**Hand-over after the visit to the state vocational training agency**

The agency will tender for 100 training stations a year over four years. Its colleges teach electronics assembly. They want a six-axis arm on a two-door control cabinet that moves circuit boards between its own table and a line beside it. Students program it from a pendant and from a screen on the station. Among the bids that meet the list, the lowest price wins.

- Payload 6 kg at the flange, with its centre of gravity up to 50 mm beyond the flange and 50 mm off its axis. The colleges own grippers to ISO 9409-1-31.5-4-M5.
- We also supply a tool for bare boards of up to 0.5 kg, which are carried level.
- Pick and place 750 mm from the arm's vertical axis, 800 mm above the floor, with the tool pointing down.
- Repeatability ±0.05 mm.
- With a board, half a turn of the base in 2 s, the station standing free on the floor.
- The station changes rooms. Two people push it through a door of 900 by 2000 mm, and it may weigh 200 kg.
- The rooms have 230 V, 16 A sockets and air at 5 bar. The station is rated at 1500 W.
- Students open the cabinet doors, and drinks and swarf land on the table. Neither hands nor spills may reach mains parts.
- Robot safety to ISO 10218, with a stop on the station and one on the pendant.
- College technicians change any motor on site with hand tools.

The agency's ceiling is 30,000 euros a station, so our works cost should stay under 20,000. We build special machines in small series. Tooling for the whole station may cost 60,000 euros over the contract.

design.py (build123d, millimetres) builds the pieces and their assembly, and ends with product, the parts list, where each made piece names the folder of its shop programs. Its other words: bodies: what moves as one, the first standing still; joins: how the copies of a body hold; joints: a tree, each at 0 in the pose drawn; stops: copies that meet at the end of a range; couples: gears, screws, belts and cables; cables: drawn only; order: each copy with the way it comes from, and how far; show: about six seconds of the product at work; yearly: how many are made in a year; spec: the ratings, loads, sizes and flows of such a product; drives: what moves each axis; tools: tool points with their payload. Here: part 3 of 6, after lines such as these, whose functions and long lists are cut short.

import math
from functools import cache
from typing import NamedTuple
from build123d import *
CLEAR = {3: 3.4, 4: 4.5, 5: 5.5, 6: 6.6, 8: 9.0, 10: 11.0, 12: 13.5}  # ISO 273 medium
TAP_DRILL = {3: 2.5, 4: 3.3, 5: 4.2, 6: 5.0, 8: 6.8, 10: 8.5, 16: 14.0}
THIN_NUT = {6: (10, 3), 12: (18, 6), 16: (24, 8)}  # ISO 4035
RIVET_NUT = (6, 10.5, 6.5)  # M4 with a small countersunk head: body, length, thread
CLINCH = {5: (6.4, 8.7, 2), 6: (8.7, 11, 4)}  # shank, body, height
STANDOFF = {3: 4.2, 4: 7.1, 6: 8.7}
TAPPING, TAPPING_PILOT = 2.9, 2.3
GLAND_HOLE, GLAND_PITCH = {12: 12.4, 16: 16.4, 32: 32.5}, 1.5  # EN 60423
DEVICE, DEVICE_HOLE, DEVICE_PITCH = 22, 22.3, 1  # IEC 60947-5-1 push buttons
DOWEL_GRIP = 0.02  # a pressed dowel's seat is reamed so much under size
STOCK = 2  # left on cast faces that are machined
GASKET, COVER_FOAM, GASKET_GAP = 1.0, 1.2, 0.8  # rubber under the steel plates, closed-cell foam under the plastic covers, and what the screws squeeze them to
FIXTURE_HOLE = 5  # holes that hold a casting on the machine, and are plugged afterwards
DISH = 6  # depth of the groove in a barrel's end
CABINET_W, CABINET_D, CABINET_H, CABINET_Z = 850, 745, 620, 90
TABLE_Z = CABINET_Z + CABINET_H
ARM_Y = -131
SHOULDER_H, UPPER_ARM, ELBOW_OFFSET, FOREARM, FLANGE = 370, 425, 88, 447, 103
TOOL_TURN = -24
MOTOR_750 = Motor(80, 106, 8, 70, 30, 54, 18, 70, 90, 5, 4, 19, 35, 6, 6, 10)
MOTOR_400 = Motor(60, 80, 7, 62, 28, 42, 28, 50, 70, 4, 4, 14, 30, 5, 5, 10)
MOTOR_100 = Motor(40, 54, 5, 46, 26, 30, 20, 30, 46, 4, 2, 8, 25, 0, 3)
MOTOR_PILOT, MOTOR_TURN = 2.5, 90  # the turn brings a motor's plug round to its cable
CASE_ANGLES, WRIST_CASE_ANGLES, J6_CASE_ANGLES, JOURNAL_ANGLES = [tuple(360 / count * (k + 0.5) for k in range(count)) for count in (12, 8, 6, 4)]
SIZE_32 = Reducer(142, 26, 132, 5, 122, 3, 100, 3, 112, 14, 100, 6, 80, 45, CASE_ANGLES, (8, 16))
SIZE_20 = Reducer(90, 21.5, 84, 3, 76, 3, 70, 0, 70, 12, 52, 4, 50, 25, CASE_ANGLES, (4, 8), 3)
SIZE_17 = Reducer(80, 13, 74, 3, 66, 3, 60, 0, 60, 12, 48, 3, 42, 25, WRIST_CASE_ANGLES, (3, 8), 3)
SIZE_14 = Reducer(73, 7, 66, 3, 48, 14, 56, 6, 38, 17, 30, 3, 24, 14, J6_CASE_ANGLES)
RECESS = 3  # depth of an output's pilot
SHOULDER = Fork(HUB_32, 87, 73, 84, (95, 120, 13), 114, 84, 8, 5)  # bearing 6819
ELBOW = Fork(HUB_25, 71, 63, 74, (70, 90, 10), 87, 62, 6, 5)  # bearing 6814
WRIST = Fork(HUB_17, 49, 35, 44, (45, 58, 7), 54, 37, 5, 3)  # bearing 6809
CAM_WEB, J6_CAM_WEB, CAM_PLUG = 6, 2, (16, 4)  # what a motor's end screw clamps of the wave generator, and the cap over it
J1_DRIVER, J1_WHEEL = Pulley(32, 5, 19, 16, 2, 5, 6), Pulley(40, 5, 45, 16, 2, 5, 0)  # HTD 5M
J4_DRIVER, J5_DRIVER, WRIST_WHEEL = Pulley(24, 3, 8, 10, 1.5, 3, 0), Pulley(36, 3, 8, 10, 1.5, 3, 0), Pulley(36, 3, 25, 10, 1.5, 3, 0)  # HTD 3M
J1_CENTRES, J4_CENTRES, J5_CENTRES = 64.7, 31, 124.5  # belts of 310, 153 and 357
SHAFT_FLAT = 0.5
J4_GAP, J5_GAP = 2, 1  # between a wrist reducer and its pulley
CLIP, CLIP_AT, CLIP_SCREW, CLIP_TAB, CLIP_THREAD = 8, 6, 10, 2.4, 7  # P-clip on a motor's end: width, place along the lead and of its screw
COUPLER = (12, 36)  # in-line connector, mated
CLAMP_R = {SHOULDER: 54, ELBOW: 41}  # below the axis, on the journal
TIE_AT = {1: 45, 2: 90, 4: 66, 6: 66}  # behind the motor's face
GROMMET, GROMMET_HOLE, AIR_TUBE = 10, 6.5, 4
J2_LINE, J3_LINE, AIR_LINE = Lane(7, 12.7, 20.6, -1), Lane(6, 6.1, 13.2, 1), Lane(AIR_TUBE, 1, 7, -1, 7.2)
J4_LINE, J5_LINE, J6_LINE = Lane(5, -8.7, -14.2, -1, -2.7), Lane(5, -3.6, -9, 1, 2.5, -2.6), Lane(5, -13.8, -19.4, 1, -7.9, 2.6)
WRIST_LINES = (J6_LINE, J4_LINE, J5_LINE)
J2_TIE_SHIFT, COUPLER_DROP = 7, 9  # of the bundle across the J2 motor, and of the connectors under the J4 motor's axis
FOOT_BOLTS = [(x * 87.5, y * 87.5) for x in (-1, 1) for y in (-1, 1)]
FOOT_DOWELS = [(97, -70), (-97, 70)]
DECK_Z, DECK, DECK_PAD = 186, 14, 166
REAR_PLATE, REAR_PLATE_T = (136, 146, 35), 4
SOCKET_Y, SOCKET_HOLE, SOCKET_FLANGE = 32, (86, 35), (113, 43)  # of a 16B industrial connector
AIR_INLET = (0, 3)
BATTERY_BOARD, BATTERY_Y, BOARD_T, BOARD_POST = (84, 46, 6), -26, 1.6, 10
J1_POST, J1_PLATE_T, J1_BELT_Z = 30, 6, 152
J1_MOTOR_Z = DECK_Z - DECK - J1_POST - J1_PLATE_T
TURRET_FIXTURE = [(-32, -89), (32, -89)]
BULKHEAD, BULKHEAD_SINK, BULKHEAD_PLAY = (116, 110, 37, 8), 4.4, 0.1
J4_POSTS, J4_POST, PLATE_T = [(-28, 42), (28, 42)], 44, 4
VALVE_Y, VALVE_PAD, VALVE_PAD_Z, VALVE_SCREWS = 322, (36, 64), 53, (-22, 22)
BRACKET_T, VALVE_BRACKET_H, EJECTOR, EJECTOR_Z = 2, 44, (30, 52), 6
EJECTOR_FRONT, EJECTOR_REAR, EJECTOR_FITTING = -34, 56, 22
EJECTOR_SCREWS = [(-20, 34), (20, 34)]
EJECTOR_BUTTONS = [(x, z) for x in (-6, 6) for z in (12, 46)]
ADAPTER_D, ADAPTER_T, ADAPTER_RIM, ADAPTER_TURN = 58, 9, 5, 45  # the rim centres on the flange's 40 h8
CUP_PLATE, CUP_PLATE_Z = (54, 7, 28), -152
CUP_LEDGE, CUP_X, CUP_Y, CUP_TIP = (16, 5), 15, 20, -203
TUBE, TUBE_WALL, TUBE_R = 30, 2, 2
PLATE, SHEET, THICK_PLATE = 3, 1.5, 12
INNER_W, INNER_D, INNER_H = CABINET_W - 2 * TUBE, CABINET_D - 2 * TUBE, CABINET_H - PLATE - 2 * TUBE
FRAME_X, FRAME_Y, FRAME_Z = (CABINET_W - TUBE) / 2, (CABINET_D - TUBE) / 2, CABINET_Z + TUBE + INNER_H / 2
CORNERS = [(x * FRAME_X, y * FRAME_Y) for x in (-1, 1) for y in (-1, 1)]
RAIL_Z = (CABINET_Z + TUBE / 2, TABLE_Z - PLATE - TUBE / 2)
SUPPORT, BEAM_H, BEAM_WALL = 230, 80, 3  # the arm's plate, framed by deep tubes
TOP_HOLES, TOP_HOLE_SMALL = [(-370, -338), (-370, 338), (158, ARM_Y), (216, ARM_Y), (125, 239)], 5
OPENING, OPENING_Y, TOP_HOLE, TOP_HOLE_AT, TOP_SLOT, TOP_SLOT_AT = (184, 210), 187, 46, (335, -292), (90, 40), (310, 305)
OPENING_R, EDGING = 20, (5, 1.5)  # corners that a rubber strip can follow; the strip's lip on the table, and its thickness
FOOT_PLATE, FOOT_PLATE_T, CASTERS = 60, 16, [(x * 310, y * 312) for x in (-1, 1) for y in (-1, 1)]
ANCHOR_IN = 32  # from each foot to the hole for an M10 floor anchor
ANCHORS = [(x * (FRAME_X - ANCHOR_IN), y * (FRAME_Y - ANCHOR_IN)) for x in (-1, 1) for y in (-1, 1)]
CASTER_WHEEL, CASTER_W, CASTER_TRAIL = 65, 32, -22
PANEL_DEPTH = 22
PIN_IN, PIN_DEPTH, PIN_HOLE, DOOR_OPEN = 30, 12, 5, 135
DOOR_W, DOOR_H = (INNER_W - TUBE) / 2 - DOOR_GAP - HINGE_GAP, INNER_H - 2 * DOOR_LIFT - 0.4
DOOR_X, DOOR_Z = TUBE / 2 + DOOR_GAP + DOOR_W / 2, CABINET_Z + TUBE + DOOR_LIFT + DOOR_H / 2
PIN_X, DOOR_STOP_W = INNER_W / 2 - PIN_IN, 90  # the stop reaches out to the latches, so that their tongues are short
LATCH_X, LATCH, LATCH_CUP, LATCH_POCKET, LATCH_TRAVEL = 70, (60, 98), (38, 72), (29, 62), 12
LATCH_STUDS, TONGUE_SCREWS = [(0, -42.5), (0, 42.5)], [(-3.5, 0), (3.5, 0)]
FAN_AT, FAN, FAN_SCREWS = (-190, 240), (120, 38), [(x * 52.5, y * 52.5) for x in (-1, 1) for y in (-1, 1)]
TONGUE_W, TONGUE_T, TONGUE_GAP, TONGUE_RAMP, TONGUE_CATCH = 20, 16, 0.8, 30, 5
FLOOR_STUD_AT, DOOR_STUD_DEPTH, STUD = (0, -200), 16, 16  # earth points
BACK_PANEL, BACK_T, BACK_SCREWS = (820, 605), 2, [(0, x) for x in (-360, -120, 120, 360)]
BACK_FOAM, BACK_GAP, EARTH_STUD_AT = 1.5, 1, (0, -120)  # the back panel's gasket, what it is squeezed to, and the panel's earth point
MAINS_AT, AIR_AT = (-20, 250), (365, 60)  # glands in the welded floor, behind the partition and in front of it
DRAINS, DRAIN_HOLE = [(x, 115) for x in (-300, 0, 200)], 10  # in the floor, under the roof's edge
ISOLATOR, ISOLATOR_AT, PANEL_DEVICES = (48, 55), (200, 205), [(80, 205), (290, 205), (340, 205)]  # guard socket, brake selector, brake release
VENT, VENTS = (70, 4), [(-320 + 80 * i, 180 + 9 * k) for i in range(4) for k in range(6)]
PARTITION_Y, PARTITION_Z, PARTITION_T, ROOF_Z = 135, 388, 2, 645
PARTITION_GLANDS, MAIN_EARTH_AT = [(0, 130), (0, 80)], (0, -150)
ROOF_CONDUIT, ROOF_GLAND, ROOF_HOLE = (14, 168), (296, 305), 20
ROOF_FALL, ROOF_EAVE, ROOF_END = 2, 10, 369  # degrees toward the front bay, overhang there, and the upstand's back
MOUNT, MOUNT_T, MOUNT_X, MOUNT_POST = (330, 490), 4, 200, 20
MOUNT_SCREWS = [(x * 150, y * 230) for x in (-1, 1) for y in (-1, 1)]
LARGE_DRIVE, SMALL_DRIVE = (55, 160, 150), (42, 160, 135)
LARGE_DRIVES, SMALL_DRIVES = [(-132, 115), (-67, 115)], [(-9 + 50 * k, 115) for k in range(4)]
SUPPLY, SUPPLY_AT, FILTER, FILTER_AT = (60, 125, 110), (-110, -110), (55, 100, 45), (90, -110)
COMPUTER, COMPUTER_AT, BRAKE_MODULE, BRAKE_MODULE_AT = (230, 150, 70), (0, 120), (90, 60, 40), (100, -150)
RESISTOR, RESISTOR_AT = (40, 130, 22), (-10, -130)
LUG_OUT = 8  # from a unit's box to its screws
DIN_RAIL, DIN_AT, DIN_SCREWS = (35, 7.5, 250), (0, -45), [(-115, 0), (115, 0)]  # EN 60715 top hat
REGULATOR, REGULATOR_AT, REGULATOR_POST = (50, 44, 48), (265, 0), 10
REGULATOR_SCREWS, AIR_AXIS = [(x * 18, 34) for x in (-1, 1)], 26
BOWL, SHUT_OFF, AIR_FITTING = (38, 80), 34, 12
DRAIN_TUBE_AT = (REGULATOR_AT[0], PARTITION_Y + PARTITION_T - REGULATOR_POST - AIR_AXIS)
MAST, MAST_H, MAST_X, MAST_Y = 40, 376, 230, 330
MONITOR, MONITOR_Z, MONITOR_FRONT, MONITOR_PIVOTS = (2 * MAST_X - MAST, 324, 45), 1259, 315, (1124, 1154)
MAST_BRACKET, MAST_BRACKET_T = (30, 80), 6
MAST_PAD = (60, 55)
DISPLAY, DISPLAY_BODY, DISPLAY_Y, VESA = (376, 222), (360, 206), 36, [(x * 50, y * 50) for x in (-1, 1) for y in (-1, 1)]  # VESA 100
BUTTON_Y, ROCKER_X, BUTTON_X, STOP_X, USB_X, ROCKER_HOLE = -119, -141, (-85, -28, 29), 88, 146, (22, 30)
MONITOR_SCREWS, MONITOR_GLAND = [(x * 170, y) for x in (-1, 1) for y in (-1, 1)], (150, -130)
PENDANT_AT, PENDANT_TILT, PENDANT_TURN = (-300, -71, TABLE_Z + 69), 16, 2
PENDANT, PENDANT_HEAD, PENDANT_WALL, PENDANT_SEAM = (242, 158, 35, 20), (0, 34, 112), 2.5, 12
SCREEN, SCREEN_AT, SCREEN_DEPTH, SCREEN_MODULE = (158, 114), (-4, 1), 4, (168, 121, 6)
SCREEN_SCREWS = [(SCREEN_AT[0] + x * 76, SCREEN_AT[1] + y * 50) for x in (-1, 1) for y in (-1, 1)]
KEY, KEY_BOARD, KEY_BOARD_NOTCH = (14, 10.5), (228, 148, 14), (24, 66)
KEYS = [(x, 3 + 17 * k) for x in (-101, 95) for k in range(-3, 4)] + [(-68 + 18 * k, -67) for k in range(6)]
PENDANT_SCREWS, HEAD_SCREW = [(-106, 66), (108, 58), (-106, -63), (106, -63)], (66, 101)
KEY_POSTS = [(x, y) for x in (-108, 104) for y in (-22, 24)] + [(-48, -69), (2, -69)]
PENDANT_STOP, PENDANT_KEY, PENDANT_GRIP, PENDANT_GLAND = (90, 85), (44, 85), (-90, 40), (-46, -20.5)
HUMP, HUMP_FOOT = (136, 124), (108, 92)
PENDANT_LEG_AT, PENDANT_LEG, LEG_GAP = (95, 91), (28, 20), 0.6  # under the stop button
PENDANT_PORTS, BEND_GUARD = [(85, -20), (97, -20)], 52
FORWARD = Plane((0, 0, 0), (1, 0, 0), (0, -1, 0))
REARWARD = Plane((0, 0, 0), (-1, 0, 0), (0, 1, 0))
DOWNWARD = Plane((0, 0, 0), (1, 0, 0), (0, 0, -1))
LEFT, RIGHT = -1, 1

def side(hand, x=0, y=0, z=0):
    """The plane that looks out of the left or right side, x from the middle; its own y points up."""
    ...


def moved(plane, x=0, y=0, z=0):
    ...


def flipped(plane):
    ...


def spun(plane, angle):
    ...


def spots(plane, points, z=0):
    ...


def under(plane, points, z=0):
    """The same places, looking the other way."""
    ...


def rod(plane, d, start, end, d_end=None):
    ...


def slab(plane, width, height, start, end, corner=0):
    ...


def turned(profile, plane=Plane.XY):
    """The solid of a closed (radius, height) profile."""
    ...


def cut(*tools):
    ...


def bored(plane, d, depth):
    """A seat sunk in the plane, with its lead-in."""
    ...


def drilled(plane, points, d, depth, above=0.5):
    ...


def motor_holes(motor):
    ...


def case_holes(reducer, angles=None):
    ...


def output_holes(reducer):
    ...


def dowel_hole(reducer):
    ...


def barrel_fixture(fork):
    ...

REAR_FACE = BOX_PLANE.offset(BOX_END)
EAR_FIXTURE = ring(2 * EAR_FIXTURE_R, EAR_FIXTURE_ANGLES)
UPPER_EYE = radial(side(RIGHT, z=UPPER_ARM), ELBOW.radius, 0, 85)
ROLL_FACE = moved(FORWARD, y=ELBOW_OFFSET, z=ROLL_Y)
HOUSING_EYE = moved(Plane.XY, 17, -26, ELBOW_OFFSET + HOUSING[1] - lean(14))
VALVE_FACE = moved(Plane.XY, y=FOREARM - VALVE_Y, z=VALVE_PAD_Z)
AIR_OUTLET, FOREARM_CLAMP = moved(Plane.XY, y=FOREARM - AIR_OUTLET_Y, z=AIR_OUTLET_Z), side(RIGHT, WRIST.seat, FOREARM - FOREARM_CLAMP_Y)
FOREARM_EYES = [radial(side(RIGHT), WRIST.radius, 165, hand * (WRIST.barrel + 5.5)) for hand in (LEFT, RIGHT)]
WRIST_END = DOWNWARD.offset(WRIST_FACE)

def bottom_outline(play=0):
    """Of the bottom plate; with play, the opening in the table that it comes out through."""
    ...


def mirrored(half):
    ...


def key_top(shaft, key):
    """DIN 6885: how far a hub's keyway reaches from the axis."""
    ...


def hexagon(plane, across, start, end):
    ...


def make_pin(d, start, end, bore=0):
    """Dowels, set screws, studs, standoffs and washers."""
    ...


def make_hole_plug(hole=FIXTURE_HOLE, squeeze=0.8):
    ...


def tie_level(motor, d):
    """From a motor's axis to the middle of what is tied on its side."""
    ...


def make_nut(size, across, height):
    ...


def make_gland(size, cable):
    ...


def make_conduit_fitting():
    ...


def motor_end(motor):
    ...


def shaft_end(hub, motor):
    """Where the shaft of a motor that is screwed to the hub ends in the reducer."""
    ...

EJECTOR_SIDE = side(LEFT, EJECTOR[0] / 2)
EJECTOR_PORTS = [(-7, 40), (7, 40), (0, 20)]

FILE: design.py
def make_ejector():
    """Vacuum switch in front, then the two valves over the ejector; the ports look rearward."""
    (width, height), front, rear = EJECTOR, EJECTOR_FRONT, EJECTOR_REAR
    with BuildPart() as unit:
        with BuildSketch(Plane.YZ):
            Polygon((front, 0), (rear, 0), (rear, height - 6), (front + 42, height - 6), (front + 42, height + 6), (front + 18, height + 6), (front + 18, height), (front, height), align=None)
        extrude(amount=width / 2, both=True)
        add([slab(moved(Plane.XY, x, rear - 30), 12, 36, height - 6, height + 4, 2) for x in (-7.5, 7.5)])
        add(drilled(REARWARD.offset(rear), EJECTOR_PORTS, 10, 0, EJECTOR_FITTING))
        add([slab(moved(FORWARD, x, z, -front), 9, 6, 0, 1.2, 1) for x, z in EJECTOR_BUTTONS])
        cut(*drilled(moved(EJECTOR_SIDE, y=-EJECTOR_Z), EJECTOR_SCREWS, 4, 9))
    return unit.part


def make_ejector_display():
    with BuildPart() as display:
        add(slab(moved(FORWARD, y=30, z=-EJECTOR_FRONT), 24, 20, 0, 1, 1))
    return display.part

STEM_TOP, STEM_THREAD, STEM_END = 17, -17, -44


def make_cup_stem():
    """Sprung stem; z = 0 is the underside of the plate."""
    with BuildPart() as stem:
        add([rod(Plane.XY, 6, STEM_THREAD, STEM_TOP), rod(Plane.XY, 3.6, STEM_END, STEM_THREAD), hexagon(Plane.XY, 7, STEM_END + 4, STEM_END + 13)])
        cut(rod(Plane.XY, 1.5, STEM_END, STEM_TOP), rod(Plane.XY, 3, STEM_TOP - 5, STEM_TOP))
    return stem.part


def make_cup():
    top, lip = STEM_END + 4, CUP_TIP - CUP_PLATE_Z
    with BuildPart() as cup:
        add(turned([(1.55, top), (4.5, top), (4.5, top - 3), (6, top - 5), (4.5, top - 7.5), (6.2, lip), (5.6, lip), (3.4, top - 7.5), (1.55, top - 5)]))
    return cup.part


def make_elbow_fitting():
    with BuildPart() as fitting:
        add([rod(Plane.XY, 3, -3, 0), hexagon(Plane.XY, 6, 0, 3), rod(Plane.XY, 7, 3, 12), rod(moved(REARWARD, y=8), 7.6, 0, 20)])
        cut(rod(Plane.XY, 1.2, -3, 8), rod(moved(REARWARD, y=8), 4, -1, 20))
    return fitting.part


# ---------------------------------------------------------------- folded sheet: the face lies on z = 0, the flanges stand up; the inside radius is one thickness
EDGES = (0, 90, 180, 270)


def flange(length, height, t):
    """A bend and its flange along y, whose outer face is x = 0."""
    c = 2 * t
    mid = [(-c + r * math.sqrt(0.5), 0, c - r * math.sqrt(0.5)) for r in (c, t)]
    outline = Wire([Edge.make_three_point_arc((-c, 0, 0), mid[0], (0, 0, c)), *Wire.make_polygon([(0, 0, c), (0, 0, height), (-t, 0, height), (-t, 0, c)], close=False).edges(),
                    Edge.make_three_point_arc((-t, 0, c), mid[1], (-c, 0, t)), Edge.make_line((-c, 0, t), (-c, 0, 0))])
    return Pos(0, -length / 2) * Solid.extrude(Face(outline), (0, length, 0))


def folded(width, length, height, t, edges=EDGES):
    """Outside sizes; edges: the directions of the sides that are folded up."""
    x0, x1 = -width / 2 + 2 * t * (180 in edges), width / 2 - 2 * t * (0 in edges)
    y0, y1 = -length / 2 + 2 * t * (270 in edges), length / 2 - 2 * t * (90 in edges)
    x, y = (x0 + x1) / 2, (y0 + y1) / 2
    places = {0: (width / 2, y, y1 - y0), 90: (x, length / 2, x1 - x0), 180: (-width / 2, y, y1 - y0), 270: (x, -length / 2, x1 - x0)}
    return slab(moved(Plane.XY, x, y), x1 - x0, y1 - y0, 0, t).fuse(*[Pos(*places[a][:2]) * Rot(Z=a) * flange(places[a][2], height, t) for a in edges]).clean()


def through(points, d, t=SHEET):
    return drilled(Plane.XY.offset(t), points, d, t + 1)


def shifted(points, at):
    return [(x + at[0], y + at[1]) for x, y in points]


# ---------------------------------------------------------------- frame
class Member(NamedTuple):
    """A frame tube and the holes in one of its walls: a vent for welding, the doors' pivots, or seats of rivet nuts."""
    length: float
    holes: list = [(0, 0)]
    d: float = 4
    sunk: bool = False
    height: float = TUBE
    wall: float = TUBE_WALL


UPRIGHT, SIDE_RAIL = Member(CABINET_H - PLATE), Member(INNER_D)
DOOR_RAIL = Member(INNER_W, [(TUBE / 2 - PIN_DEPTH, z) for z in (-PIN_X, PIN_X)], PIN_HOLE)
BACK_RAIL, CENTRE_POST = Member(INNER_W, BACK_SCREWS, RIVET_NUT[0], sunk=True), Member(INNER_H)
ARM_BEAM, ARM_RAIL = [Member(length, height=BEAM_H, wall=BEAM_WALL) for length in (INNER_W, SUPPORT)]
CROSS_RAIL = Member(INNER_D / 2 - ARM_Y - SUPPORT / 2 - TUBE)
TUBE_FACE = REARWARD.offset(TUBE / 2)


def make_tube(member):
    """Along z; the holes are in the wall that looks toward +y."""
    with BuildPart() as tube:
        with BuildSketch():
            RectangleRounded(member.height, TUBE, member.wall)
            Rectangle(member.height - 2 * member.wall, TUBE - 2 * member.wall, mode=Mode.SUBTRACT)
        extrude(amount=member.length / 2, both=True)
        cut(*drilled(TUBE_FACE, member.holes, member.d, member.wall + 1))
        if member.sunk:
            cut(*[bored(moved(TUBE_FACE, *hole), member.d, 1) for hole in member.holes])
    return tube.part


def make_top():
    with BuildPart() as top:
        with BuildSketch():
            RectangleRounded(CABINET_W, CABINET_D, TUBE_R)
            with Locations((0, OPENING_Y)):
                RectangleRounded(*OPENING, OPENING_R, mode=Mode.SUBTRACT)
            with Locations(TOP_HOLE_AT):
                Circle(TOP_HOLE / 2, mode=Mode.SUBTRACT)
            with Locations(TOP_SLOT_AT):
                SlotOverall(*TOP_SLOT, mode=Mode.SUBTRACT)
        extrude(amount=PLATE)
        extrude(Pos(0, ARM_Y) * bottom_outline(1), PLATE, mode=Mode.SUBTRACT)  # the way to the base motor and its belt
        cut(*through(shifted(FOOT_BOLTS, (0, ARM_Y)), 14, PLATE), *through(shifted(FOOT_DOWELS, (0, ARM_Y)), 9, PLATE))
        cut(*through([(x, MAST_Y) for x in (-MAST_X, MAST_X)], CLEAR[8], PLATE), *through(TOP_HOLES, TOP_HOLE_SMALL, PLATE))
    return top.part


def make_edge_guard():
    """Rubber strip round the table's opening, for the cables that slide there; the table's face is z = 0. Drawn without the lip that grips the sheet from below"""
    (width, length), (lip, t) = OPENING, EDGING
    with BuildPart() as guard:
        add([slab(Plane.XY, width + 2 * lip, length + 2 * lip, 0, t, OPENING_R + lip), slab(Plane.XY, width, length, -PLATE - t, 0, OPENING_R)])
        cut(slab(Plane.XY, width - 2 * t, length - 2 * t, -2 * PLATE, PLATE, OPENING_R - t))
    return guard.part


def make_support_plate():
    with BuildPart() as plate:
        with BuildSketch():
            RectangleRounded(SUPPORT, SUPPORT, 6)
        extrude(amount=THICK_PLATE)
        extrude(bottom_outline(1), THICK_PLATE, mode=Mode.SUBTRACT)
        cut(*through(FOOT_BOLTS, 10, THICK_PLATE), *through(FOOT_DOWELS, 6 - DOWEL_GRIP, THICK_PLATE))
    return plate.part


def make_mast_pad():
    """The mast's screw is at the origin, the back rail toward +y."""
    length, width = MAST_PAD
    with BuildPart() as pad:
        with BuildSketch():
            with Locations((0, INNER_D / 2 - MAST_Y - width / 2)):
                RectangleRounded(length, width, 6)
        extrude(amount=THICK_PLATE)
        cut(*through([(0, 0)], CLEAR[8], THICK_PLATE))
    return pad.part


def make_partition():
    """From side panel to side panel, and notched round the lower rails and the panels' flanges. Its front face is z = 0."""
    wide, low, ledge = CABINET_W / 2 - SHEET, CABINET_Z + PLATE - PARTITION_Z, CABINET_Z + TUBE + SHEET - PARTITION_Z
    with BuildPart() as wall:
        with BuildSketch():
            Polygon(*mirrored([(INNER_W / 2, low), (INNER_W / 2, ledge), (wide - 2, ledge), (wide, ledge + 2), (wide, ROOF_Z - PARTITION_Z)]), align=None)
        extrude(amount=PARTITION_T)
        cut(*through(MOUNT_POSTS, STANDOFF[6], PARTITION_T), *through(PARTITION_GLANDS, GLAND_HOLE[12], PARTITION_T), *through([MAIN_EARTH_AT], 6, PARTITION_T))
        cut(*through([(-x, y) for x, y in shifted(REGULATOR_SCREWS, REGULATOR_AT)], STANDOFF[4], PARTITION_T))
    return wall.part


ROOF_SLOPE = math.radians(ROOF_FALL)
UPSTAND = round((TABLE_Z - PLATE - TUBE - ROOF_Z + PARTITION_Y * math.tan(ROOF_SLOPE) - ROOF_END * math.sin(ROOF_SLOPE)) / math.cos(ROOF_SLOPE), 1)


def roof_outline(end):
    """From side panel to side panel, and between the rear uprights as far as y = end."""
    wide, rear = CABINET_W / 2 - SHEET, INNER_D / 2 - SHEET
    return mirrored([(wide, PARTITION_Y - ROOF_EAVE), (wide, rear - 2), (wide - 2, rear), (INNER_W / 2, rear), (INNER_W / 2, end)])


def make_roof():
    """Keeps hands, swarf and spills that pass the table's openings off the mains gear: its upstand is seam-welded under the back rail, and it sheds into the front bay.
    The two plugged holes lead to the masts' screws."""
    with BuildPart() as roof:
        with BuildSketch():
            Polygon(*roof_outline(ROOF_END - 2 * PARTITION_T), align=None)
        extrude(amount=PARTITION_T)
        add(Pos(0, ROOF_END) * Rot(Z=90) * flange(INNER_W, UPSTAND, PARTITION_T))
        cut(*through([ROOF_CONDUIT], GLAND_HOLE[32], PARTITION_T), *through([ROOF_GLAND], GLAND_HOLE[16], PARTITION_T))
        cut(*through([(x, MAST_Y) for x in (-MAST_X, MAST_X)], ROOF_HOLE, PARTITION_T))
    return roof.part


def make_floor():
    with BuildPart() as floor:
        with BuildSketch():
            Rectangle(INNER_W, INNER_D)
            with Locations([(FAN_AT[0], FAN_AT[1] + 10 * k) for k in range(-4, 5)]):
                SlotOverall(90, 6, mode=Mode.SUBTRACT)
        extrude(amount=PLATE)
        cut(*through(CASTERS, CLEAR[12], PLATE), *through(shifted(FAN_SCREWS, FAN_AT), CLEAR[4], PLATE), *through([FLOOR_STUD_AT], 6, PLATE))
        cut(*through(ANCHORS, CLEAR[10], PLATE), *through([MAINS_AT, AIR_AT], GLAND_HOLE[16], PLATE))
        cut(*through(DRAINS, DRAIN_HOLE, PLATE), *through([DRAIN_TUBE_AT], GROMMET_HOLE, PLATE))
    return floor.part


def make_foot_plate():
    """The foot's thread is at the origin, the cabinet's corner toward +x and +y."""
    with BuildPart() as plate:
        with BuildSketch():
            with Locations(((TUBE - FOOT_PLATE) / 2,) * 2):
                RectangleRounded(FOOT_PLATE, FOOT_PLATE, 6)
            Circle(8, mode=Mode.SUBTRACT)
            with Locations((-ANCHOR_IN, -ANCHOR_IN)):
                Circle(CLEAR[10] / 2, mode=Mode.SUBTRACT)
        extrude(amount=FOOT_PLATE_T)
    return plate.part


def make_door_stop():
    with BuildPart() as strip:
        with BuildSketch():
            RectangleRounded(DOOR_STOP_W, INNER_H - 20, 2)
        extrude(amount=PLATE)
    return strip.part


# ---------------------------------------------------------------- panels and doors
PANEL_SIZE = (INNER_D, INNER_H, PANEL_DEPTH, SHEET)
MOUNT_POSTS = [at for x in (-MOUNT_X, MOUNT_X) for at in shifted(MOUNT_SCREWS, (x, 0))]
PANEL_SCREWS = [(x, z - FRAME_Z) for _, x in BACK_SCREWS for z in RAIL_Z]
DOOR_SIZE = (DOOR_W, DOOR_H, TUBE, SHEET)
DOOR_LATCH = (LATCH_X - DOOR_X, 0)
DOOR_STUD = flipped(side(RIGHT, DOOR_W / 2, z=DOOR_STUD_DEPTH))


def make_side_panel():
    with BuildPart() as panel:
        add(folded(*PANEL_SIZE))
    return panel.part


def make_back_panel():
    with BuildPart() as panel:
        with BuildSketch():
            RectangleRounded(*BACK_PANEL, 4)
            with Locations(VENTS):
                SlotOverall(*VENT, mode=Mode.SUBTRACT)
        extrude(amount=BACK_T)
        cut(*through([ISOLATOR_AT, *PANEL_DEVICES], DEVICE_HOLE, BACK_T))
        cut(*through([EARTH_STUD_AT], 6, BACK_T), *through(PANEL_SCREWS, CLEAR[4], BACK_T))
    return panel.part


def make_back_gasket():
    with BuildPart() as gasket:
        with BuildSketch():
            RectangleRounded(*BACK_PANEL, 4)
            RectangleRounded(INNER_W, INNER_H, 2, mode=Mode.SUBTRACT)
        extrude(amount=BACK_FOAM)
        cut(*through(PANEL_SCREWS, CLEAR[4], BACK_FOAM))
    return gasket.part


def door_pin(end):
    """The inner face of the flange at the door's upper or lower end, looking inward."""
    return Plane((PIN_X - DOOR_X, end * (DOOR_H / 2 - SHEET), PIN_DEPTH), (1, 0, 0), (0, -end, 0))


@cache
def make_door():
    """The hinge is toward +x; one door serves both sides."""
    with BuildPart() as door:
        add(folded(*DOOR_SIZE))
        cut(slab(moved(Plane.XY, *DOOR_LATCH), LATCH_CUP[0] + 0.6, LATCH_CUP[1] + 0.6, -1, 3, 2), *through(shifted(LATCH_STUDS, DOOR_LATCH), CLEAR[4]))
        cut(*[rod(door_pin(end), CLINCH[6][0], -3, 1) for end in (-1, 1)], rod(DOOR_STUD, 6, -1, 3))
    return door.part


PIN_THREAD = 5.5


def make_hinge_pin():
    """Screwed through a clinch nut; its plain end runs in the rail."""
    with BuildPart() as pin:
        add([rod(Plane.XY, 10, 0, 4), rod(Plane.XY, 6, -PIN_THREAD, 0), rod(Plane.XY, PIN_HOLE - 0.2, -PIN_THREAD - 8, -PIN_THREAD)])
        cut(hexagon(Plane.XY, 4, 1, 4))
    return pin.part


TONGUE_Z, SLIDER, SLIDER_THREAD = TUBE + PLATE + TONGUE_GAP, (14, 11), 10
SLIDER_Y = (LATCH_POCKET[1] - SLIDER[1]) / 2 - 0.4
TONGUE_TIP, TONGUE_END = DOOR_STOP_W / 2 - TONGUE_CATCH - LATCH_X + LATCH_TRAVEL / 2, 9
RAMP_RUN = TONGUE_T * math.tan(math.radians(TONGUE_RAMP))


def make_latch(hand):
    """Flush pull with a sprung slider; z points into the cabinet, and the slider shuts toward -x."""
    slot = moved(Plane.XY, y=hand * SLIDER_Y)
    with BuildPart() as latch:
        add([slab(Plane.XY, *LATCH, -2, 0, 3), slab(Plane.XY, *LATCH_CUP, 0, TONGUE_Z - 0.2, 2), *drilled(Plane.XY, LATCH_STUDS, 4, 0, 8)])
        cut(slab(Plane.XY, *LATCH_POCKET, -2, 16, 1), slab(slot, SLIDER[0] + LATCH_TRAVEL, SLIDER[1] + 0.2, 10, TONGUE_Z), slab(slot, 34, SLIDER[1] + 4.2, 21.9, 25.1))
    return latch.part


def make_latch_slider():
    with BuildPart() as slider:
        add([slab(Plane.XY, *SLIDER, 0, TONGUE_Z), slab(Plane.XY, SLIDER[0] + 4, SLIDER[1] + 4, 22, 25)])
        cut(*drilled(Plane.XY.offset(TONGUE_Z), TONGUE_SCREWS, 3, SLIDER_THREAD))
    return slider.part


def make_latch_tongue():
    """Its flat side catches behind the door stop; its ramp drives the slider back when the door is pushed shut."""
    with BuildPart() as tongue:
        with BuildSketch(Plane.XZ):
            Polygon((TONGUE_TIP, 0), (TONGUE_END, 0), (TONGUE_END, TONGUE_T), (TONGUE_TIP + RAMP_RUN, TONGUE_T), align=None)
        extrude(amount=TONGUE_W / 2, both=True)
        cut(*through(TONGUE_SCREWS, CLEAR[3], TONGUE_T))
    return tongue.part


# ---------------------------------------------------------------- feet and casters
FOOT_STEM = (52, 118)


def make_levelling_foot():
    with BuildPart() as foot:
        add([turned([(0, 10), (37.5, 10), (37.5, 16), (18, 42), (0, 42)]), hexagon(Plane.XY, 24, 42, FOOT_STEM[0]), rod(Plane.XY, 16, *FOOT_STEM)])
    return foot.part


def make_foot_pad():
    return make_pin(77, 0, 10)


def make_caster_fork():
    """z = 0 is the floor; the wheel trails toward -y."""
    axle = side(RIGHT, 0, CASTER_TRAIL, CASTER_WHEEL / 2)
    with BuildPart() as fork:
        with BuildSketch(Plane.YZ):
            Polygon((24, 76), (CASTER_TRAIL - 12, 76), (CASTER_TRAIL - 12, 23), (CASTER_TRAIL + 10, 23), align=None)
        extrude(amount=CASTER_W / 2 + 3, both=True)
        cut(slab(Plane.XY, CASTER_W + 0.4, 200, 0, 73))
        add([rod(Plane.XY, 54, 76, CABINET_Z), rod(Plane.XY, 12, CABINET_Z, CABINET_Z + 22), rod(axle, 8, -CASTER_W / 2 - 6, CASTER_W / 2 + 6)])
    return fork.part


def make_caster_wheel():
    with BuildPart() as wheel:
        add(make_pin(CASTER_WHEEL, -CASTER_W / 2, CASTER_W / 2, 8.2))
        fillet([edge for edge in edges().filter_by(GeomType.CIRCLE) if edge.radius > 10], 4)
    return wheel.part


# ---------------------------------------------------------------- controls: units stand on z = 0 of their plate
def lugs(size, places):
    return [(x, y + end * (size[1] / 2 + LUG_OUT)) for x, y in places for end in (-1, 1)]


DRIVE_SCREWS = lugs(LARGE_DRIVE, LARGE_DRIVES) + lugs(SMALL_DRIVE, SMALL_DRIVES) + lugs(SUPPLY, [SUPPLY_AT]) + lugs(FILTER, [FILTER_AT]) + lugs(RESISTOR, [RESISTOR_AT])
CONTROL_SCREWS = lugs(COMPUTER, [COMPUTER_AT]) + lugs(BRAKE_MODULE, [BRAKE_MODULE_AT])
RAIL_SCREWS = shifted(DIN_SCREWS, DIN_AT)
LUG_T = 2


def make_mounting_plate(screws):
    with BuildPart() as plate:
        with BuildSketch():
            RectangleRounded(*MOUNT, 4)
        extrude(amount=MOUNT_T)
        cut(*through(MOUNT_SCREWS, CLEAR[6], MOUNT_T), *through(screws, 4, MOUNT_T))
    return plate.part


@cache
def make_unit(size, fins=0):
    """A box on a base with two lugs, with its terminals in front."""
    width, height, depth = size
    with BuildPart() as unit:
        add([slab(Plane.XY, min(width, 60), height + 4 * LUG_OUT, 0, LUG_T, 2), slab(Plane.XY, width, height, LUG_T, depth, 2)])
        add([slab(moved(Plane.XY, y=y * height / 4), 0.5 * width, height / 4, depth, depth + 8, 1) for y in (-1, 1)])
        cut(*through(lugs(size, [(0, 0)]), CLEAR[4], LUG_T))
        for k in range(fins):
            cut(slab(moved(Plane.XY, width / 2), 16, height + 2, 10 + 9 * k, 15 + 9 * k))
    return unit.part


def make_regulator():
    """On its bracket, with the knob above, the gauge in front and the bowl below; the air leaves toward -x."""
    (width, height, depth), upward = REGULATOR, moved(REARWARD, y=AIR_AXIS)
    with BuildPart() as regulator:
        add([slab(moved(Plane.XY, y=10), width, height + 20, 0, LUG_T, 2), slab(Plane.XY, width, height, LUG_T, depth, 4), rod(Plane.XY, 40, depth, depth + 16)])
        add([rod(upward, 26, height / 2, height / 2 + 36), rod(upward, BOWL[0], -BOWL[1], -height / 2), rod(upward, 10, -BOWL[1] - AIR_FITTING, -BOWL[1])])
        add(rod(side(LEFT, z=AIR_AXIS), 14, width / 2, width / 2 + AIR_FITTING))
        cut(*through(REGULATOR_SCREWS, CLEAR[4], LUG_T))
    return regulator.part


def make_shut_off():
    """On the regulator's inlet. Shut, it vents the station, and its knob takes a padlock."""
    start = REGULATOR[0] / 2
    middle = moved(Plane.XY, start + SHUT_OFF / 2)
    with BuildPart() as valve:
        add([slab(middle, SHUT_OFF, 36, AIR_AXIS - 18, AIR_AXIS + 18, 2), rod(middle, 28, AIR_AXIS + 18, AIR_AXIS + 26), slab(middle, 8, 28, AIR_AXIS + 26, AIR_AXIS + 40, 2)])
        add(rod(side(RIGHT, z=AIR_AXIS), 16, start + SHUT_OFF, start + SHUT_OFF + AIR_FITTING))
        cut(rod(side(RIGHT, start + SHUT_OFF / 2, 7, AIR_AXIS + 33), 7, -5, 5))
    return valve.part


def make_din_rail():
    width, depth, length = DIN_RAIL
    with BuildPart() as rail:
        with BuildSketch(Plane.YZ):
            Polygon(*mirrored([(13.5, 0), (13.5, depth - 1), (width / 2, depth - 1), (width / 2, depth), (12.5, depth), (12.5, 1)]), align=None)
        extrude(amount=length / 2, both=True)
        cut(*through(DIN_SCREWS, CLEAR[4], 1))
    return rail.part


def make_din_unit(size):
    """Its two clips catch behind the rail's lips."""
    (width, height, depth), (rail, lip, _) = size, DIN_RAIL
    with BuildPart() as unit:
        add([slab(Plane.XY, width, height, lip, lip + 0.7 * depth, 1), slab(Plane.XY, width, 45, lip, lip + depth, 1)])
        with BuildSketch(Plane.YZ):
            Polygon((rail / 2, lip), (rail / 2, lip - 1), (rail / 2 - 0.6, lip - 1), (rail / 2 + 0.4, 2), (rail / 2 + 1.4, 2), (rail / 2 + 1.4, lip), align=None)
            mirror(about=Plane.YZ)
        extrude(amount=width / 2 - 1, both=True)
    return unit.part


def make_isolator():
    """Its shrouded body stands inside the back panel, and its neck passes through."""
    size, depth = ISOLATOR
    with BuildPart() as switch:
        add([slab(Plane.XY, size, size, 0, depth, 3), rod(Plane.XY, DEVICE, -BACK_T - 7, 0)])
    return switch.part


def make_isolator_handle():
    with BuildPart() as handle:
        add([slab(Plane.XY, 64, 64, 0, 9, 5), rod(Plane.XY, 48, 9, 16), slab(Plane.XY, 12, 48, 16, 32, 4)])
        cut(rod(Plane.XY, DEVICE, 0, 8), rod(side(RIGHT, y=14, z=24), 8, -7, 7))
    return handle.part


def make_fan():
    size, depth = FAN
    with BuildPart() as fan:
        add(slab(Plane.XY, size, size, 0, depth, 6))
        cut(rod(Plane.XY, size - 5, 0, depth), *through(FAN_SCREWS, CLEAR[4], depth))
        add([rod(Plane.XY, 50, 3, depth), slab(Plane.XY, size - 2, 6, depth - 3, depth), slab(Plane.XY, 6, size - 2, depth - 3, depth)])
    return fan.part


# ---------------------------------------------------------------- monitor: the face lies on z = 0 and y points down
MAST_BORE, MAST_THREAD = TAP_DRILL[8], 22
MONITOR_HOLES = [(x, -BUTTON_Y) for x in (*BUTTON_X, STOP_X, USB_X)]
BACK_SIZE = (MONITOR[0] - 2 * SHEET - 0.6, MONITOR[1] - 2 * SHEET - 0.4, 16, SHEET, (90, 270))
BACK_SCREW_Z = 9


def mast_outline():
    """40 x 40 extrusion with four 8 mm slots."""
    half = MAST / 2
    quarter = [(half, -4), (half - 4, -4), (half - 4, -10), (half - 7, -10), (half - 12, -5), (half - 12, 5), (half - 7, 10), (half - 4, 10), (half - 4, 4), (half, 4),
               (half, half - 2), (half - 2, half)]
    return [point for c, s in ((1, 0), (0, 1), (-1, 0), (0, -1)) for point in [(c * x - s * y, s * x + c * y) for x, y in quarter]]


def make_mast():
    with BuildPart() as mast:
        with BuildSketch():
            Polygon(*mast_outline(), align=None)
            Circle(MAST_BORE / 2, mode=Mode.SUBTRACT)
        extrude(amount=MAST_H)
        cut(rod(Plane.XY, 8, 0, MAST_THREAD), rod(Plane.XY, 8, MAST_H - MAST_THREAD, MAST_H))
    return mast.part


MAST_BRACKET_SIZE = (MAST, *MAST_BRACKET, MAST_BRACKET_T, (0,))
MAST_PIVOTS = [(0, z - TABLE_Z - MAST_H) for z in MONITOR_PIVOTS]


def make_mast_bracket():
    with BuildPart() as bracket:
        add(folded(*MAST_BRACKET_SIZE))
        cut(*through([(0, 0)], CLEAR[8], MAST_BRACKET_T), *drilled(side(RIGHT, MAST / 2), MAST_PIVOTS, CLEAR[5], MAST_BRACKET_T + 1))
    return bracket.part


def monitor_pivots(hand):
    """The inner face of the housing's side, looking inward."""
    return [Plane((hand * (MONITOR[0] / 2 - SHEET), MONITOR_Z - z, MAST_Y - MONITOR_FRONT), (0, 1, 0), (-hand, 0, 0)) for z in MONITOR_PIVOTS]


def monitor_screws():
    return [Plane((x, y * MONITOR[1] / 2, MONITOR[2] - BACK_SCREW_Z), (1, 0, 0), (0, y, 0)) for x, y in MONITOR_SCREWS]


def make_monitor_housing():
    with BuildPart() as housing:
        add(folded(*MONITOR, SHEET))
        cut(slab(moved(Plane.XY, y=-DISPLAY_Y), DISPLAY_BODY[0] + 1, DISPLAY_BODY[1] + 1, -1, 3, 2), slab(moved(Plane.XY, ROCKER_X, -BUTTON_Y), *ROCKER_HOLE, -1, 3))
        cut(*through(MONITOR_HOLES, DEVICE_HOLE), *[rod(at, 3.2, -3, 1) for at in monitor_screws()])
        cut(*[rod(at, CLINCH[5][0], -3, 1) for hand in (LEFT, RIGHT) for at in monitor_pivots(hand)])
    return housing.part


def make_monitor_back():
    """Here y points up."""
    with BuildPart() as back:
        add(folded(*BACK_SIZE))
        cut(*through(shifted(VESA, (0, DISPLAY_Y)), CLEAR[4]), *through([MONITOR_GLAND], GLAND_HOLE[16]))
        cut(*[rod(Plane((x, y * BACK_SIZE[1] / 2, BACK_SCREW_Z), (1, 0, 0), (0, y, 0)), TAPPING_PILOT, -3, 1) for x, y in MONITOR_SCREWS])
    return back.part


def make_display():
    depth = MONITOR[2] - SHEET
    with BuildPart() as display:
        add([slab(Plane.XY, *DISPLAY, -3, 0, 3), slab(Plane.XY, *DISPLAY_BODY, 0, depth, 2)])
        cut(slab(Plane.XY, 344, 194, -3, -2.4), *drilled(Plane.XY.offset(depth), VESA, 4, 9))
    return display.part


# ---------------------------------------------------------------- panel devices: the panel's face is z = 0, the body lies toward -z
DEVICE_DEPTH = 18


@cache
def make_device(bezel, height, top=None):
    """Push button, socket, key switch or the collar of a stop button."""
    with BuildPart() as device:
        add([rod(Plane.XY, DEVICE, -DEVICE_DEPTH, 0), rod(Plane.XY, bezel, 0, height, top or bezel - 2)])
        cut(rod(Plane.XY, 17, height - 0.6, height))
    return device.part


STOP_COLLAR, KEY_COLLAR = (35, 9, 31), (29, 6)


def make_mushroom():
    low = STOP_COLLAR[1] - 0.6
    with BuildPart() as knob:
        add(turned([(0, low), (8.5, low), (8.5, low + 4), (14.5, low + 6), (14.5, low + 14), (12, low + 17), (0, low + 18)]))
    return knob.part


def make_key():
    with BuildPart() as key:
        add([rod(Plane.XY, 17, KEY_COLLAR[1] - 0.6, KEY_COLLAR[1] + 2), slab(Plane.XY, 5, 22, KEY_COLLAR[1] + 2, KEY_COLLAR[1] + 15, 2)])
    return key.part


def make_rocker_body():
    width, height = ROCKER_HOLE
    with BuildPart() as body:
        add([slab(Plane.XY, width + 4, height + 3, 0, 2.5, 1), slab(Plane.XY, width - 0.2, height - 0.2, -22, 0)])
        with BuildSketch(Plane.YZ):
            Polygon((height / 2 - 1, -SHEET), (height / 2 + 0.5, -SHEET), (height / 2 - 0.1, -9), (height / 2 - 1, -9), align=None)
            mirror(about=Plane.YZ)
        extrude(amount=4, both=True)
        cut(*[slab(moved(Plane.XY, y=end * (height / 2 - 1.6)), width, 1.2, -9, -0.5) for end in (-1, 1)])
    return body.part


def make_rocker():
    with BuildPart() as rocker:
        with BuildSketch(Plane.YZ):
            Polygon((-12, 2.5), (12, 2.5), (12, 8), (0, 4.5), (-12, 4), align=None)
        extrude(amount=8, both=True)
    return rocker.part


VALVE_BRACKET_SIZE = (EJECTOR[0] + 2 * BRACKET_T, VALVE_PAD[1], VALVE_BRACKET_H, BRACKET_T, (180,))


def make_valve_bracket():
    with BuildPart() as bracket:
        add(folded(*VALVE_BRACKET_SIZE))
        cut(*through([(0, y) for y in VALVE_SCREWS], CLEAR[4], BRACKET_T), *drilled(EJECTOR_SIDE.offset(BRACKET_T), EJECTOR_SCREWS, CLEAR[4], BRACKET_T + 1))
    return bracket.part


# ---------------------------------------------------------------- pendant
PENDANT_PLACE = Pos(*PENDANT_AT) * Rot(Z=PENDANT_TURN) * Rot(X=PENDANT_TILT)
KEY_BOARD_Z = -SCREEN_DEPTH - SCREEN_MODULE[2] - BOARD_T
PENDANT_SEAT = -PENDANT_SEAM - 5


def pendant_outline(inset=0):
    (width, depth, _, corner), (start, shoulder, end) = PENDANT, PENDANT_HEAD
    x, y = width / 2, depth / 2
    face = Face(Wire.make_polygon([(-x, -y), (x, -y), (x, end), (shoulder, end), (start, y), (-x, y)]))
    outline = face.fillet_2d(corner, face.vertices()).outer_wire()
    return Face(outline.offset_2d(-inset) if inset else outline)


def pendant_body(inset=0):
    """Both shells together, or the room inside them."""
    body = Solid.extrude(Pos(0, 0, -inset) * pendant_outline(inset), (0, 0, 2 * inset - PENDANT[2]))
    return body.fillet(6 - inset, [edge for face in body.faces().filter_by(Plane.XY) for edge in face.edges()])


def pendant_table(inset=0):
    """The table's face, as the pendant sees it."""
    return Plane(Rot(X=-PENDANT_TILT) * Pos(0, 16, TABLE_Z - PENDANT_AT[2] + inset))


def pendant_leg(inset=0):
    """In line with the stop button, whose push it takes to the table. It ends just short of the grip's foot, so that the pendant doesn't rock."""
    root, foot = PENDANT_LEG
    leg = rod(moved(Plane.XY, *PENDANT_LEG_AT), foot - 2 * inset, -110, inset + 0.5 - PENDANT[2], root - 2 * inset)
    return leg.split(pendant_table(inset + LEG_GAP), Keep.TOP)


def pendant_hump(inset=0):
    """The grip underneath, whose flat end lies on the table."""
    table = pendant_table(inset)
    ends = [(Plane.XY.offset(inset + 0.5 - PENDANT[2]), HUMP), (table, HUMP_FOOT)]
    return Solid.make_loft([slab(plane, w - 2 * inset, d - 2 * inset, 0, 1, 24 - inset).faces().sort_by(Axis(plane.origin, plane.z_dir))[0].outer_wire() for plane, (w, d) in ends])


def make_pendant_front():
    screws, board_top = PENDANT_SCREWS + [HEAD_SCREW], KEY_BOARD_Z + BOARD_T
    with BuildPart() as shell:
        add(pendant_body() - pendant_body(PENDANT_WALL))
        cut(slab(Plane.XY, 300, 300, -50, -PENDANT_SEAM))
        add(slab(moved(Plane.XY, *SCREEN_AT), *SCREEN_MODULE[:2], 0.3 - SCREEN_DEPTH, -1))
        add(drilled(Plane.XY.offset(-1), PENDANT_SCREWS, 7.5, -1 - board_top, 0) + drilled(Plane.XY.offset(-1), [HEAD_SCREW], 7.5, -1 - KEY_BOARD_Z, 0))
        with BuildSketch(Plane.XZ.offset(5 - PENDANT_HEAD[2])):  # the guard behind the stop button and the key
            with BuildLine():
                Line((PENDANT_HEAD[1] + 4, -1), (PENDANT[0] / 2 - 14, -1))
                ThreePointArc((PENDANT[0] / 2 - 14, -1), (72, 12), (PENDANT_HEAD[1] + 4, -1))
            make_face()
        extrude(amount=3)
        cut(slab(moved(Plane.XY, *SCREEN_AT), *SCREEN, -10, 1, 2), *[slab(moved(Plane.XY, x, y), KEY[0] + 0.8, KEY[1] + 0.8, -10, 1, 2) for x, y in KEYS])
        cut(*drilled(Plane.XY, [PENDANT_STOP, PENDANT_KEY], DEVICE_HOLE + 0.2, 5), *drilled(Plane.XY.offset(-1.5), screws, TAPPING_PILOT, 12, 0))
    return shell.part


def make_pendant_back():
    screws, floor = PENDANT_SCREWS + [HEAD_SCREW], 1 - PENDANT[2]
    with BuildPart() as shell:
        add([pendant_body(), pendant_hump(), pendant_leg()])
        cut(pendant_body(PENDANT_WALL), pendant_hump(PENDANT_WALL), pendant_leg(PENDANT_WALL), slab(Plane.XY, 300, 300, -PENDANT_SEAM, 10))
        for points, d in ((screws, 10.5), (KEY_POSTS, 5)):
            add([post & pendant_body(1) for post in drilled(Plane.XY.offset(floor), points, d, 0, PENDANT_SEAT + 2 - floor)])
            add(drilled(Plane.XY.offset(KEY_BOARD_Z), points, min(d, 7), KEY_BOARD_Z - PENDANT_SEAT, 0))
        cut(*drilled(Plane.XY, screws, 3.4, 40), *drilled(Plane.XY.offset(PENDANT_SEAT), screws, 6.6, 30, 0))
        cut(*drilled(Plane.XY.offset(floor + 3), [PENDANT_GRIP], DEVICE_HOLE + 0.2, 8), rod(side(RIGHT, PENDANT[0] / 2, *PENDANT_GLAND), GLAND_HOLE[12], -4, 1))
        cut(*drilled(FORWARD.offset(PENDANT[1] / 2), PENDANT_PORTS, FIXTURE_HOLE, PENDANT_WALL + 1))
    return shell.part

def make_key_board():
    with BuildPart() as board:
        with BuildSketch():
            RectangleRounded(*KEY_BOARD)
            with Locations((KEY_BOARD_NOTCH[0] + 100, KEY_BOARD_NOTCH[1] + 20)):
                RectangleRounded(200, 40, 3, mode=Mode.SUBTRACT)
            with Locations(PENDANT_SCREWS + SCREEN_SCREWS):
                Circle(1.6, mode=Mode.SUBTRACT)
        extrude(amount=BOARD_T)
    return board.part


def make_screen():
    with BuildPart() as screen:
        add(slab(Plane.XY, *SCREEN_MODULE[:2], 0, SCREEN_MODULE[2]))
        cut(*drilled(Plane.XY, shifted(SCREEN_SCREWS, [-v for v in SCREEN_AT]), 3, 0, 5.2))
    return screen.part


@cache
def make_pendant_key():
    """A tactile switch with its cap."""
    top = 1 - KEY_BOARD_Z - BOARD_T
    with BuildPart() as key:
        add([slab(Plane.XY, 6, 6, 0, 3.6), rod(Plane.XY, 3.5, 3.6, 6), slab(Plane.XY, *KEY, 6, top, 1.6)])
    return key.part


# ---------------------------------------------------------------- places
BASE = Vector(0, ARM_Y, TABLE_Z)
SHOULDER_AT = BASE + (0, 0, SHOULDER_H)
ELBOW_AT = SHOULDER_AT + (0, 0, UPPER_ARM)
WRIST_AT = ELBOW_AT + (0, -FOREARM, ELBOW_OFFSET)
HANDS = (LEFT, RIGHT)


def at(origin, plane=Plane.XY):
    return Plane(plane.origin + origin, plane.x_dir, plane.z_dir)


def gaskets(origin, x):
    """Both sides' gaskets, squeezed between the face at x and its cover."""
    return [at(origin, side(RIGHT, hand * (x + GASKET_GAP / 2) - COVER_FOAM / 2)) for hand in HANDS]


def both_sides(origin, x, points):
    return [place for hand in HANDS for place in spots(at(origin, side(hand, x)), points(hand) if callable(points) else points)]


def case_screws(plane, unit):
    return under(plane, case_holes(unit), unit.sink - unit.case)


def output_screws(plane, hub, washer=0):
    return spots(plane, output_holes(hub.reducer), hub.reducer.out + hub.web + washer)


def output_dowel(plane, unit):
    return spots(plane, dowel_hole(unit), unit.out - unit.dowel[1] / 2)[0]


def end_screw(plane, hub, motor):
    return flipped(plane.offset(shaft_end(hub, motor) - CAM_WEB))


def cam_plug(plane, unit):
    return flipped(plane.offset(-unit.case - unit.cover))


def motor_screws(plane, motor):
    return under(plane, motor_holes(motor), -motor.flange)


def set_screw(plane, pulley, length):
    seat = key_top(pulley.bore, pulley.key) - 0.3 if pulley.key else pulley.bore / 2 - SHAFT_FLAT
    return plane.location * side(RIGHT, seat + length, z=pulley.width / 2).location


def bearing_face(origin, fork):
    return at(origin, side(RIGHT, fork.barrel - fork.bearing[2]))


def journal_screws(origin, fork):
    return spots(at(origin, side(RIGHT, fork.seat)), case_holes(fork.hub.reducer, JOURNAL_ANGLES), fork.journal_flange)


def direct_motor(origin, fork):
    return at(origin, side(LEFT, fork.barrel - RECESS - fork.hub.web))


TABLE, J1_TAIL, J4_TAIL, WRIST_TAIL = at(BASE), DECK_Z - J1_BELT_Z, J4_GAP + WRIST_WHEEL.width, J5_GAP + WRIST_WHEEL.width
J6_SHAFT_END = MOTOR_100.shaft - SIZE_14.case - SIZE_14.cover
J1, J4, J6 = TABLE.offset(DECK_Z + SIZE_32.case), at(ELBOW_AT, ROLL_FACE.offset(-BULKHEAD[3])), at(WRIST_AT, WRIST_END.offset(SIZE_14.case))
J2, J3, J5 = [at(origin, flipped(side(LEFT, fork.seat))) for origin, fork in ((SHOULDER_AT, SHOULDER), (ELBOW_AT, ELBOW), (WRIST_AT, WRIST))]
J1_PLATE, J4_PLATE = moved(TABLE, y=J1_CENTRES, z=J1_MOTOR_Z), moved(J4, y=J4_CENTRES, z=-J4_POST - PLATE_T)
M1, M2, M3 = spun(J1_PLATE, -MOTOR_TURN), direct_motor(SHOULDER_AT, SHOULDER), direct_motor(ELBOW_AT, ELBOW)
M4, M5, M6 = J4_PLATE, at(WRIST_AT, side(LEFT, WRIST.seat, J5_CENTRES)), spun(J6.offset(-SIZE_14.case - SIZE_14.cover), MOTOR_TURN)
J1_DRIVER_AT, J1_WHEEL_AT = M1.offset(J1_BELT_Z - J1_MOTOR_Z), at(BASE, DOWNWARD.offset(-J1_BELT_Z - J1_WHEEL.width))
J4_WHEEL_AT, J5_WHEEL_AT = spun(flipped(J4.offset(-SIZE_20.case - J4_GAP)), 180), J5.offset(-SIZE_17.case - WRIST_TAIL)
J4_DRIVER_AT, J5_DRIVER_AT = M4.offset(J4_POST + PLATE_T - SIZE_20.case - J4_GAP - WRIST_WHEEL.width), M5.offset(SIZE_17.case + J5_GAP)
PLUG_FACE = at(BASE, REAR_FACE.offset(GASKET_GAP + REAR_PLATE_T))
SOCKET, BATTERY = moved(PLUG_FACE, y=SOCKET_Y), flipped(moved(PLUG_FACE, y=BATTERY_Y))
TOOL = spun(at(WRIST_AT), TOOL_TURN)
ADAPTER = Plane(WRIST_AT - (0, 0, FLANGE), TOOL.x_dir, (0, 0, -1))
FLANGE_AT = spun(ADAPTER, ADAPTER_TURN)
CUPS = [(x, CUP_Y) for x in (-CUP_X, CUP_X)]
VALVE = at(WRIST_AT, VALVE_FACE)
CLAMPS = [at(origin, side(RIGHT, fork.seat + fork.journal_flange, z=-CLAMP_R[fork])) for origin, fork in ((SHOULDER_AT, SHOULDER), (ELBOW_AT, ELBOW))] + [spun(at(WRIST_AT, FOREARM_CLAMP), 90)]
CLIPS = [moved(Plane(m.location * motor_end(size).location), CLIP_AT) for m, size in ((M2, MOTOR_750), (M3, MOTOR_400))]
TIES = {n: m.offset(-TIE_AT[n]) for n, m in ((1, M1), (2, M2), (4, M4), (6, M6))}
COUPLERS = [moved(TIES[4], hand * tie_level(MOTOR_100, COUPLER[0]), -COUPLER_DROP, COUPLER[1] / 2 - 7) for hand in HANDS]
TIED = {1: {0: [(line.flat, line.d) for line in (*WRIST_LINES, AIR_LINE, J3_LINE, J2_LINE)]},
        2: {90: [(line.flat + J2_TIE_SHIFT, line.d) for line in (*WRIST_LINES, AIR_LINE, J3_LINE)]},
        4: {0: [(-COUPLER_DROP, COUPLER[0]), (0, J4_LINE.d)], 180: [(COUPLER_DROP, COUPLER[0])], 270: [(line.roll, line.d) for line in (J5_LINE, J6_LINE)]},
        6: {0: [(0, J6_LINE.d)]}}
EYES = [at(SHOULDER_AT, UPPER_EYE), at(ELBOW_AT, HOUSING_EYE), *[at(WRIST_AT, plane) for plane in FOREARM_EYES]]
GROMMETS = [moved(PLUG_FACE, *AIR_INLET), at(WRIST_AT, AIR_OUTLET), moved(Plane.XY, *DRAIN_TUBE_AT, CABINET_Z + PLATE)]

DOORS = [Plane((hand * DOOR_X, -CABINET_D / 2, DOOR_Z), (hand, 0, 0), (0, 1, 0)) for hand in HANDS]
LATCHES = [moved(door, *DOOR_LATCH) for door in DOORS]
SLIDERS = [moved(latch, -LATCH_TRAVEL / 2, hand * SLIDER_Y) for hand, latch in zip(HANDS, LATCHES)]
DOOR_PINS = [door.location * door_pin(end).location for door in DOORS for end in (-1, 1)]
STRIKE = at(Vector(0, TUBE / 2 - FRAME_Y, FRAME_Z), REARWARD)
BACK = at(Vector(0, CABINET_D / 2 + BACK_GAP + BACK_T, FRAME_Z), FORWARD)
PARTITION, FLOOR = at(Vector(0, PARTITION_Y, PARTITION_Z), REARWARD), Plane.XY.offset(CABINET_Z)
ROOF = Plane(Pos(Z=ROOF_Z - PARTITION_Y * math.tan(ROOF_SLOPE)) * Rot(X=ROOF_FALL)).offset(PARTITION_T)
AIR_UNIT = moved(flipped(PARTITION), *REGULATOR_AT, REGULATOR_POST - PARTITION_T)
DRIVE_PLATE, CONTROL_PLATE = [moved(PARTITION, -hand * MOUNT_X, 0, MOUNT_POST + MOUNT_T) for hand in HANDS]
RAIL = moved(CONTROL_PLATE, *DIN_AT)
MASTS, PAD_Z = [(hand * MAST_X, MAST_Y) for hand in HANDS], TABLE_Z - PLATE - THICK_PLATE
BEAM_Z, BEAM_OUT = TABLE_Z - PLATE - BEAM_H / 2, (SUPPORT + TUBE) / 2
EARTH_POINTS = [(moved(BACK, *EARTH_STUD_AT), BACK_T), (moved(Plane.XY, *FLOOR_STUD_AT, CABINET_Z), PLATE), *[(Plane(door.location * DOOR_STUD.location), SHEET) for door in DOORS],
                (moved(PARTITION, *MAIN_EARTH_AT), PARTITION_T)]
HOLE_PLUGS = [(SHOULDER_AT, SHOULDER.seat + STOCK, TURRET_FIXTURE), (SHOULDER_AT, SHOULDER.barrel - DISH, barrel_fixture(SHOULDER)),
              (ELBOW_AT, ELBOW.seat + STOCK, EAR_FIXTURE), (ELBOW_AT, ELBOW.barrel - DISH, barrel_fixture(ELBOW))]
FACE = Plane((0, MONITOR_FRONT, MONITOR_Z), (1, 0, 0), (0, 1, 0))
MONITOR_BACK = Plane((0, MONITOR_FRONT + MONITOR[2], MONITOR_Z), (1, 0, 0), (0, -1, 0))
PIVOTS = [FACE.location * plane.location for hand in HANDS for plane in monitor_pivots(hand)]
MONITOR_STOP, LEGEND_T = flipped(moved(FACE, STOP_X, -BUTTON_Y)), 0.5
PAD = Plane(PENDANT_PLACE)
STOPS = [MONITOR_STOP.offset(LEGEND_T), moved(PAD, *PENDANT_STOP)]
PAD_GLAND = PENDANT_PLACE * side(RIGHT, PENDANT[0] / 2, *PENDANT_GLAND).location
DEVICE_NUT, CONDUIT_NUT, FLIP = (26, 5), (41, 7), Rot(X=180)

if __name__ == "__main__":
    large_motor, small_motor = [M1, M2], [M4, M5, M6]
    assembly = Compound(children=[
        # frame
        *[Pos(x, y, CABINET_Z + UPRIGHT.length / 2) * Rot(Z=180 * (y > 0)) * make_tube(UPRIGHT) for x, y in CORNERS],  # Upright
        *[Plane((0, -FRAME_Y, z), (0, 1, 0), (way, 0, 0)) * make_tube(DOOR_RAIL) for z, way in zip(RAIL_Z, (1, -1))],  # Door rail
        *[Plane((0, FRAME_Y, z), (0, 0, -1), (1, 0, 0)) * make_tube(BACK_RAIL) for z in RAIL_Z],  # Back rail
        *[Plane((hand * FRAME_X, 0, z), (0, 0, -hand), (0, 1, 0)) * make_tube(SIDE_RAIL) for hand in HANDS for z in RAIL_Z],  # Side rail
        *[Plane((hand * BEAM_OUT, (INNER_D - CROSS_RAIL.length) / 2, RAIL_Z[1]), (0, 0, -hand), (0, 1, 0)) * make_tube(CROSS_RAIL) for hand in HANDS],  # Cross rail
        *[Plane((0, ARM_Y + end * BEAM_OUT, BEAM_Z), (0, 0, end), (1, 0, 0)) * make_tube(ARM_BEAM) for end in (-1, 1)],  # Arm beam
        *[Plane((hand * BEAM_OUT, ARM_Y, BEAM_Z), (0, 0, -hand), (0, 1, 0)) * make_tube(ARM_RAIL) for hand in HANDS],  # Arm rail
        Pos(0, -FRAME_Y, FRAME_Z) * Rot(Z=90) * make_tube(CENTRE_POST),  # Centre post-1
        STRIKE * make_door_stop(),  # Door stop-1
        Pos(0, ARM_Y, PAD_Z) * make_support_plate(),  # Support plate-1
        *[Pos(x, y, PAD_Z) * make_mast_pad() for x, y in MASTS],  # Mast pad
        PARTITION * make_partition(),  # Partition-1
        ROOF.offset(-PARTITION_T) * make_roof(),  # Roof-1
        *[p * make_hole_plug(ROOF_HOLE, 1.8) for p in under(ROOF, MASTS, -PARTITION_T)],  # Roof plug
        *[p * make_gland(12, 7) for p in under(PARTITION, PARTITION_GLANDS)],  # Partition gland
        *[p * make_nut(12, *THIN_NUT[12]) for p in spots(PARTITION, PARTITION_GLANDS, PARTITION_T)],  # Partition gland nut
        moved(ROOF, *ROOF_CONDUIT) * make_conduit_fitting(),  # Conduit fitting-1
